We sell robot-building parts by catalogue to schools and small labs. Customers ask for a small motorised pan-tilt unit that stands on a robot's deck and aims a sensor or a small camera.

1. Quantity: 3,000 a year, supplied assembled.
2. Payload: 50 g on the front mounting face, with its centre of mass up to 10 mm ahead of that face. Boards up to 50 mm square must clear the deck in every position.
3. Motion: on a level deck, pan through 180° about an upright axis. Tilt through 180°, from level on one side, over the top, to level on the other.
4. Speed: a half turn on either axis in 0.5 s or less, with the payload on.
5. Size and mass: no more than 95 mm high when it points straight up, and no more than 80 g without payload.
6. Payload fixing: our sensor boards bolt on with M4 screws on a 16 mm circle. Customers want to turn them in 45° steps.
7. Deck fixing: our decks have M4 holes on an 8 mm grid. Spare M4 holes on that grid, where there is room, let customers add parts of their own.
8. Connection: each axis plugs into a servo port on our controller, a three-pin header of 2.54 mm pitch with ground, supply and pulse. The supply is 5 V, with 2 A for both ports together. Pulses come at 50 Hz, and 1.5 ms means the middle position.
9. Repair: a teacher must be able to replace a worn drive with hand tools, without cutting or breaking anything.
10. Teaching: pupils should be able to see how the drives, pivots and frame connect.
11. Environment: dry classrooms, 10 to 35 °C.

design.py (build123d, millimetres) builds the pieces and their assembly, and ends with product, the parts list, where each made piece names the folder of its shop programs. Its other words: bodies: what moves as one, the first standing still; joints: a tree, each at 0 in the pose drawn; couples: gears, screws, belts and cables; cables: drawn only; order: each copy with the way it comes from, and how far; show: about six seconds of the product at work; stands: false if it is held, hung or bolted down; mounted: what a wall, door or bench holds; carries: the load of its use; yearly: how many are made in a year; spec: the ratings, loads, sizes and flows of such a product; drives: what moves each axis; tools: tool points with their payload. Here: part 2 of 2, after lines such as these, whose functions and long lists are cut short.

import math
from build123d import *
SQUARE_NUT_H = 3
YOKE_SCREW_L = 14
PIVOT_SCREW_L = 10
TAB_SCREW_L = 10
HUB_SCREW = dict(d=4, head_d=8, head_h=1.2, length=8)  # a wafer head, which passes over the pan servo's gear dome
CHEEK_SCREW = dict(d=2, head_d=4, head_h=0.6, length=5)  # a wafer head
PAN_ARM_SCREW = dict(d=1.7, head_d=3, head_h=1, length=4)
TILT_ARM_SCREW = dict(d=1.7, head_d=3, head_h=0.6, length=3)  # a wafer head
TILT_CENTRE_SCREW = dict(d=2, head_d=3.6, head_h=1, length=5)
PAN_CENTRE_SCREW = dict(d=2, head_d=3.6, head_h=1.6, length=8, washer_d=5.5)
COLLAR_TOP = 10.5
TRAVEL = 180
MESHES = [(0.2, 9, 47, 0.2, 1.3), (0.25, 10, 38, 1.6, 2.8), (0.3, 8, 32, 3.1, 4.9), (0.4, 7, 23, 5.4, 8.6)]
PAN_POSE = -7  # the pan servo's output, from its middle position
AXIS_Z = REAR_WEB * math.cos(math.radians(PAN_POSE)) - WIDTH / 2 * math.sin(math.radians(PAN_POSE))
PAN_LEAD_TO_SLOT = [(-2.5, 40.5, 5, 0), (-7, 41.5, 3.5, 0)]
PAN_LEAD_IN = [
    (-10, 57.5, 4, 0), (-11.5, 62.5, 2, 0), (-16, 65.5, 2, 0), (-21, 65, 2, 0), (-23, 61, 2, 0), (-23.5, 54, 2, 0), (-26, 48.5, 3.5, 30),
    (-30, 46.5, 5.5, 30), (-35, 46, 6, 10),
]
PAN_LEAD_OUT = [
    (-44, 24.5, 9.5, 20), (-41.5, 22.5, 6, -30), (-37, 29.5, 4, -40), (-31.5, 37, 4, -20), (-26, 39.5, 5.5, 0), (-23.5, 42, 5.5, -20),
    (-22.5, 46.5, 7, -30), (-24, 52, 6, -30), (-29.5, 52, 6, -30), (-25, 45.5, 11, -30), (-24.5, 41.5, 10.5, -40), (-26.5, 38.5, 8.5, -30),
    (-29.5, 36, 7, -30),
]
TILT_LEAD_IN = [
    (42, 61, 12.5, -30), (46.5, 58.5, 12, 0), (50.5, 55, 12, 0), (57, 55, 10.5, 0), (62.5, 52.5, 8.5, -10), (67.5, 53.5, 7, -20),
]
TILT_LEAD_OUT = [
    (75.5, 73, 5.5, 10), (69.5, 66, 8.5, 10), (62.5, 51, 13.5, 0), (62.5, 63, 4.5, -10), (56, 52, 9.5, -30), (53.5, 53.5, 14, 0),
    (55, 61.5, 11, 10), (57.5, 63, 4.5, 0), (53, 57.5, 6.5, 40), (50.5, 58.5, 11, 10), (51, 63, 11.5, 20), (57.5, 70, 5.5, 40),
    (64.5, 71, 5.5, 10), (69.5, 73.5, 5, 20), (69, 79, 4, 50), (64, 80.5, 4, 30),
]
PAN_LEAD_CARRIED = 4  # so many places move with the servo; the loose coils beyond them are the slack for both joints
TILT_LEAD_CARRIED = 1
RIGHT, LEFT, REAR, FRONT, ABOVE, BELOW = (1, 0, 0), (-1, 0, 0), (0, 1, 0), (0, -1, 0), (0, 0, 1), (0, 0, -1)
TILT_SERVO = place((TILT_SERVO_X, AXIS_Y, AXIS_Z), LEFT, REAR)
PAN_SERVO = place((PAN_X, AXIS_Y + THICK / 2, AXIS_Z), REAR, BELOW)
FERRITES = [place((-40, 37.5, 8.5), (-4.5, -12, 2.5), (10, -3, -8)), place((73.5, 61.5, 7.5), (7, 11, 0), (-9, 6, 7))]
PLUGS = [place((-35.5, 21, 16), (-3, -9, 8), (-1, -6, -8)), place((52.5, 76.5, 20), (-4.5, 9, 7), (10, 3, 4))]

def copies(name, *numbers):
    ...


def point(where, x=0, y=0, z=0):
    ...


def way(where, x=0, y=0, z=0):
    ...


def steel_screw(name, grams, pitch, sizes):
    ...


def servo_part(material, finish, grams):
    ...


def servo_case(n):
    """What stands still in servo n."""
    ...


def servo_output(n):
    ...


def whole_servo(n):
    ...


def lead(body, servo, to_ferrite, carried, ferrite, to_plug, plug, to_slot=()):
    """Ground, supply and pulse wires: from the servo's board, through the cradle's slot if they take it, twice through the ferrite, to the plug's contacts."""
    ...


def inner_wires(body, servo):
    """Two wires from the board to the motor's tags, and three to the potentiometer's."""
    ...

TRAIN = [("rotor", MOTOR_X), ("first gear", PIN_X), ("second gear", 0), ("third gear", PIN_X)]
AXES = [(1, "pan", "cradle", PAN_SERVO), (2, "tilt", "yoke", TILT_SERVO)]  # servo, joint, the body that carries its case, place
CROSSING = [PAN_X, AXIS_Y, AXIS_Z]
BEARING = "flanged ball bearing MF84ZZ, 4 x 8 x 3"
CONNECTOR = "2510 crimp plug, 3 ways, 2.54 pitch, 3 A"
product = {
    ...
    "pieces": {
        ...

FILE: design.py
        "Servo gear pin": servo_part("steel", "steel", 0.1),
        "Servo first gear": servo_part("acetal (POM)", "white plastic", 0.1),
        "Servo second gear": servo_part("acetal (POM)", "white plastic", 0.1),
        "Servo third gear": servo_part("acetal (POM)", "white plastic", 0.2),
        "Servo output gear": servo_part("acetal (POM)", "white plastic", 0.4),
        "Servo wiper": servo_part("brass", "brass", 0.3),
        "Servo potentiometer": servo_part("bakelite", "black plastic", 0.4),
        "Servo board": servo_part("FR4", "green plastic", 0.3),
        "Servo chip": servo_part("epoxy", "black plastic", 0.1),
        "Tilt horn": {"bought": "servo horn, 20 teeth, single arm 10 mm", "material": "PA6", "finish": "white plastic", "grams": 0.2},
        "Pan horn": {"bought": "servo horn, 20 teeth, single arm 10 mm", "material": "PA6", "finish": "white plastic", "grams": 0.2},
        "Bearing inner ring": {"bought": BEARING, "material": "steel", "finish": "steel", "grams": 0.2},
        "Bearing outer ring": {"bought": BEARING, "material": "steel", "finish": "steel", "grams": 0.4},
        "Yoke screw": {"bought": f"ISO7380 M4x{YOKE_SCREW_L}", "finish": "stainless steel"},
        # Pivot and cheek screws are locked by nylon patches that reach their tips. No locking adhesive is used: it cracks acrylic
        # Pivot screw, tightened to 0.1 N m over its patch's running torque: 125 N, which is 6 MPa on the acrylic under the shim and 5 under the square nut
        "Pivot screw": {"bought": f"ISO7380 M4x{PIVOT_SCREW_L} with nylon patch", "finish": "stainless steel"},
        "Pivot spacer": {"bought": "bearing spacer ring 4 x 6 x 1.5, steel", "material": "steel", "finish": "steel", "grams": 0.2},
        "Shim": {"bought": "shim ring 4 x 7 x 0.5, steel", "material": "steel", "finish": "steel", "grams": 0.1},
        "Hub screw": steel_screw("wafer head screw M4 x 8", 1, 0.7, HUB_SCREW),
        # Cheek screws, tightened to 0.03 N m over the running torque: 75 N and 8 MPa each, and together they hold 0.5 N m by friction. The tab screws take 0.03 N m
        "Cheek screw": steel_screw("wafer head screw M2 x 5, PH00 recess, with nylon patch", 0.15, 0.4, CHEEK_SCREW),
        "Cheek nut": {"bought": "ISO4035 M2"},
        "Tab screw": {"bought": f"ISO7045 M2x{TAB_SCREW_L}"},
        "Nut": {"bought": "ISO4032 M4"},
        "Tab nut": {"bought": "ISO4032 M2"},
        "Square nut": {"bought": "square nut M4, 6.8 x 6.8 x 3", "material": "steel", "finish": "zinc steel", "grams": 0.8,
                       "threads": [{"male": False, "d": 4, "pitch": 0.7, "from": [0, 0, 0], "to": [0, 0, SQUARE_NUT_H]}]},
        # The arm screws take the whole 1.5 of a horn's arm, and work in shear: 19 N at most, with the servo stalled
        "Pan arm screw": steel_screw("self-tapping pan head screw 1.7 x 4", 0.1, -0.5, PAN_ARM_SCREW),
        "Tilt arm screw": steel_screw("self-tapping wafer head screw 1.7 x 3", 0.1, -0.5, TILT_ARM_SCREW),
        "Tilt centre screw": steel_screw("self-tapping pan head screw 2 x 5", 0.15, -0.6, TILT_CENTRE_SCREW),
        "Pan centre screw": steel_screw("self-tapping washer head screw 2 x 8", 0.3, -0.6, PAN_CENTRE_SCREW),
        "Ferrite": {"bought": "ferrite sleeve 7.8 x 12.7 x 4.5 in shrink tube", "material": "ferrite", "finish": "#2c2c34 plastic", "grams": 2},
        "Plug": {"bought": CONNECTOR, "material": "PA6", "finish": "white plastic", "grams": 0.3},
        "Plug contact": {"bought": CONNECTOR, "material": "phosphor bronze", "finish": "tin", "grams": 0.05},
    },
    "bodies": {
        "base": ["Rear bracket-1", "Hub plate-1", "Pan horn-1", "Pan centre screw-1", "Pan arm screw-1", *copies("Hub screw", 1, 2), *copies("Nut", 5, 6), *servo_output(1)],
        "cradle": ["Cradle plate-1", "Cheek-1", *copies("Cheek screw", 1, 2), *copies("Cheek nut", 1, 2), "Tilt horn-1", "Tilt centre screw-1", "Tilt arm screw-1",
                   "Square nut-1", "Shim-1", "Bearing inner ring-1", "Pivot spacer-1", "Pivot screw-1",
                   *copies("Tab screw", 1, 2), *copies("Tab nut", 1, 2), *servo_case(1), *servo_output(2)],
        "yoke": ["Front bracket-1", "Servo plate-1", "Bearing plate-1", "Bearing outer ring-1", *copies("Yoke screw", 1, 2, 3, 4), *copies("Nut", 1, 2, 3, 4),
                 *copies("Tab screw", 3, 4), *copies("Tab nut", 3, 4), *servo_case(2)],
        **{f"{joint} {name}": [f"Servo {name}-{n}"] for n, joint, *_ in AXES for name, _ in TRAIN},
    },
    "joints": [
        {"name": "pan", "type": "hinge", "on": "base", "moves": "cradle", "at": point(PAN_SERVO, z=COLLAR_TOP), "axis": FRONT, "range": [-TRAVEL / 2 - PAN_POSE, TRAVEL / 2 - PAN_POSE]},
        {"name": "tilt", "type": "hinge", "on": "cradle", "moves": "yoke", "at": CROSSING, "axis": RIGHT, "range": [-TRAVEL / 2, TRAVEL / 2]},
        *[{"name": f"{joint} {name}", "type": "hinge", "on": body, "moves": f"{joint} {name}", "at": point(servo, x), "axis": way(servo, z=1)} for _, joint, body, servo in AXES for name, x in TRAIN],
    ],
    "couples": [
        {"follows": f"{joint} {name}", "drive": f"{joint} {TRAIN[mesh + 1][0]}" if mesh < 3 else joint, "ratio": -MESHES[mesh][2] / MESHES[mesh][1],
         "between": [f"Servo {name}-{n}", f"Servo {TRAIN[mesh + 1][0] if mesh < 3 else 'output gear'}-{n}"]}
        for n, joint, *_ in AXES for mesh, (name, _) in reversed(list(enumerate(TRAIN)))
    ],
    "drives": [{"joint": joint, "by": [f"Servo top shell-{n}", f"Servo output gear-{n}"], "rated": 0.05, "peak": 0.15, "speed": 600, "brake": False} for n, joint, *_ in AXES],
    "tools": [{"on": "Front bracket-1", "at": [0, 0, AXIS_Z], "payload_kg": 0.05}],
    # One rail: 4.8 to 6 V DC from the host's two-port servo adapter, 1.4 A with both servos stalled (0.7 A each; wires 26 AWG, contacts 3 A).
    # Pan servo: Plug-1, through Ferrite-1, to Servo board-1. Tilt servo: Plug-2, through Ferrite-2, to Servo board-2.
    # In each lead black is ground, red is the supply and white is the 50 Hz pulse: 1.5 ms at the middle, about 0.5 to 2.5 ms for all 180 degrees.
    # On each board the chip's H-bridge feeds the motor by two wires, and its input reads the potentiometer by three.
    # There is no brake, fan or stop button: the host stops the unit by cutting the rail or the pulses.
    # The leads are drawn coiled as packed. In use they hang uncoiled to the deck, where their slack follows the pan
    "cables": [
        *lead("cradle", PAN_SERVO, PAN_LEAD_IN, PAN_LEAD_CARRIED, FERRITES[0], PAN_LEAD_OUT, PLUGS[0], PAN_LEAD_TO_SLOT),
        *lead("yoke", TILT_SERVO, TILT_LEAD_IN, TILT_LEAD_CARRIED, FERRITES[1], TILT_LEAD_OUT, PLUGS[1]),
        *[wire for _, _, body, servo in AXES for wire in inner_wires(body, servo)],
    ],
    "order": [
        {"put": ["Servo plate-1"]},
        {"put": whole_servo(2), "from": RIGHT, "travel": 25},
        {"put": copies("Tab screw", 3, 4), "from": LEFT, "travel": 15},
        {"put": copies("Tab nut", 3, 4), "from": RIGHT, "travel": 20},
        {"group": "cheek", "steps": [
            {"put": ["Cheek-1"]},
            {"put": ["Tilt horn-1"], "from": LEFT, "travel": 8},
            {"put": ["Tilt arm screw-1"], "from": RIGHT, "travel": 8},
            {"put": ["Cheek screw-1"], "from": RIGHT, "travel": 8}]},  # captive from here on, under the servo's collar
        {"put": ["@cheek"], "from": LEFT, "travel": 10},
        {"put": ["Tilt centre screw-1"], "from": LEFT, "travel": 10},
        {"group": "cradle", "steps": [  # stacked on the pivot screw, which stands head down on its driver
            {"put": ["Pivot screw-1"]},
            {"put": ["Pivot spacer-1"], "from": RIGHT, "travel": 12},
            {"put": ["Bearing outer ring-1", "Bearing inner ring-1"], "from": RIGHT, "travel": 12},
            {"put": ["Shim-1"], "from": RIGHT, "travel": 8},
            {"put": ["Cradle plate-1"], "from": RIGHT, "travel": 8},
            # The square nut is gripped by the two flats that stand proud of the plate, so that its slot takes none of the screw's torque
            {"put": ["Square nut-1"], "path": [[4, 0, 0], [0, -12, 0]]},  # laid on the screw's tip through the window, and drawn down its slot at once
            {"put": whole_servo(1), "from": REAR, "travel": 30},  # its lead is then pushed into the slot
            {"put": copies("Tab screw", 1, 2), "from": REAR, "travel": 20},
            {"put": copies("Tab nut", 1, 2), "from": FRONT, "travel": 15},  # held from the end with an open spanner, while the screw is turned
            {"put": copies("Cheek nut", 1, 2), "from": FRONT, "travel": 8}]},  # with the plate on edge they lie in their pockets, kept by the servo's case
        {"put": ["@cradle"], "from": LEFT, "travel": 10},  # drawn home by the lower cheek screw, which is turned through the servo plate's notch
        {"put": ["Cheek screw-2"], "from": RIGHT, "travel": 15},
        {"put": ["Bearing plate-1"], "from": LEFT, "travel": 10},  # over the pivot screw's head onto the bearing, which sets it in line
        {"put": ["Front bracket-1"], "from": FRONT, "travel": 25},
        {"put": copies("Yoke screw", 1, 2), "from": RIGHT, "travel": 18},
        {"put": copies("Nut", 1, 2), "from": LEFT, "travel": 9},
        {"put": copies("Yoke screw", 3, 4), "from": LEFT, "travel": 18},
        {"put": copies("Nut", 3, 4), "from": RIGHT, "travel": 8},
        {"group": "rear link", "steps": [
            {"put": ["Rear bracket-1"]},
            {"put": ["Pan horn-1"], "from": FRONT, "travel": 8},
            {"put": ["Pan centre screw-1"], "from": REAR, "travel": 33},  # it centres the horn while the hub plate is bolted on
            {"put": ["Pan arm screw-1"], "from": REAR, "travel": 28},
            {"put": ["Hub plate-1"], "from": FRONT, "travel": 12},
            {"put": copies("Hub screw", 1, 2), "from": FRONT, "travel": 12},
            {"put": copies("Nut", 5, 6), "path": [[0, 5, 0], [0, 0, 12]]}]},
        {"put": ["@rear link"], "from": REAR, "travel": 12},  # drawn onto the spline by the centre screw
        # Ferrites and plugs come fitted to the leads, and those of the pan servo go through the cradle plate's window ahead of it
        {"put": copies("Ferrite", 1, 2), "from": ABOVE, "travel": 20},
        {"put": ["Plug-1", *copies("Plug contact", 1, 2, 3)], "from": ABOVE, "travel": 20},
        {"put": ["Plug-2", *copies("Plug contact", 4, 5, 6)], "from": ABOVE, "travel": 20},
    ],
    "show": [
        {"move": {"tilt": -90}, "seconds": 1},
        {"move": {"pan": 55}, "seconds": 0.9},
        {"move": {"pan": -40}, "seconds": 1.2},
        {"move": {"pan": 0, "tilt": -45}, "seconds": 0.7},
        {"move": {"tilt": 90}, "seconds": 1.2},
        {"move": {"pan": 40}, "seconds": 0.7},
        {"move": {"pan": 0, "tilt": 0}, "seconds": 1},
    ],
    "stands": False,
    "mounted": ["Rear bracket-1"],  # its foot, by two M4 screws with nuts that come loose in the bag and aren't drawn
    "carries": [{"on": ["Front bracket-1"], "newtons": 0.5}],
    "spec": {"grams": 73, "size": [None, 91.8, None], "volts": 5, "mates": [["Front bracket-1", "PCD 16"]]},
}
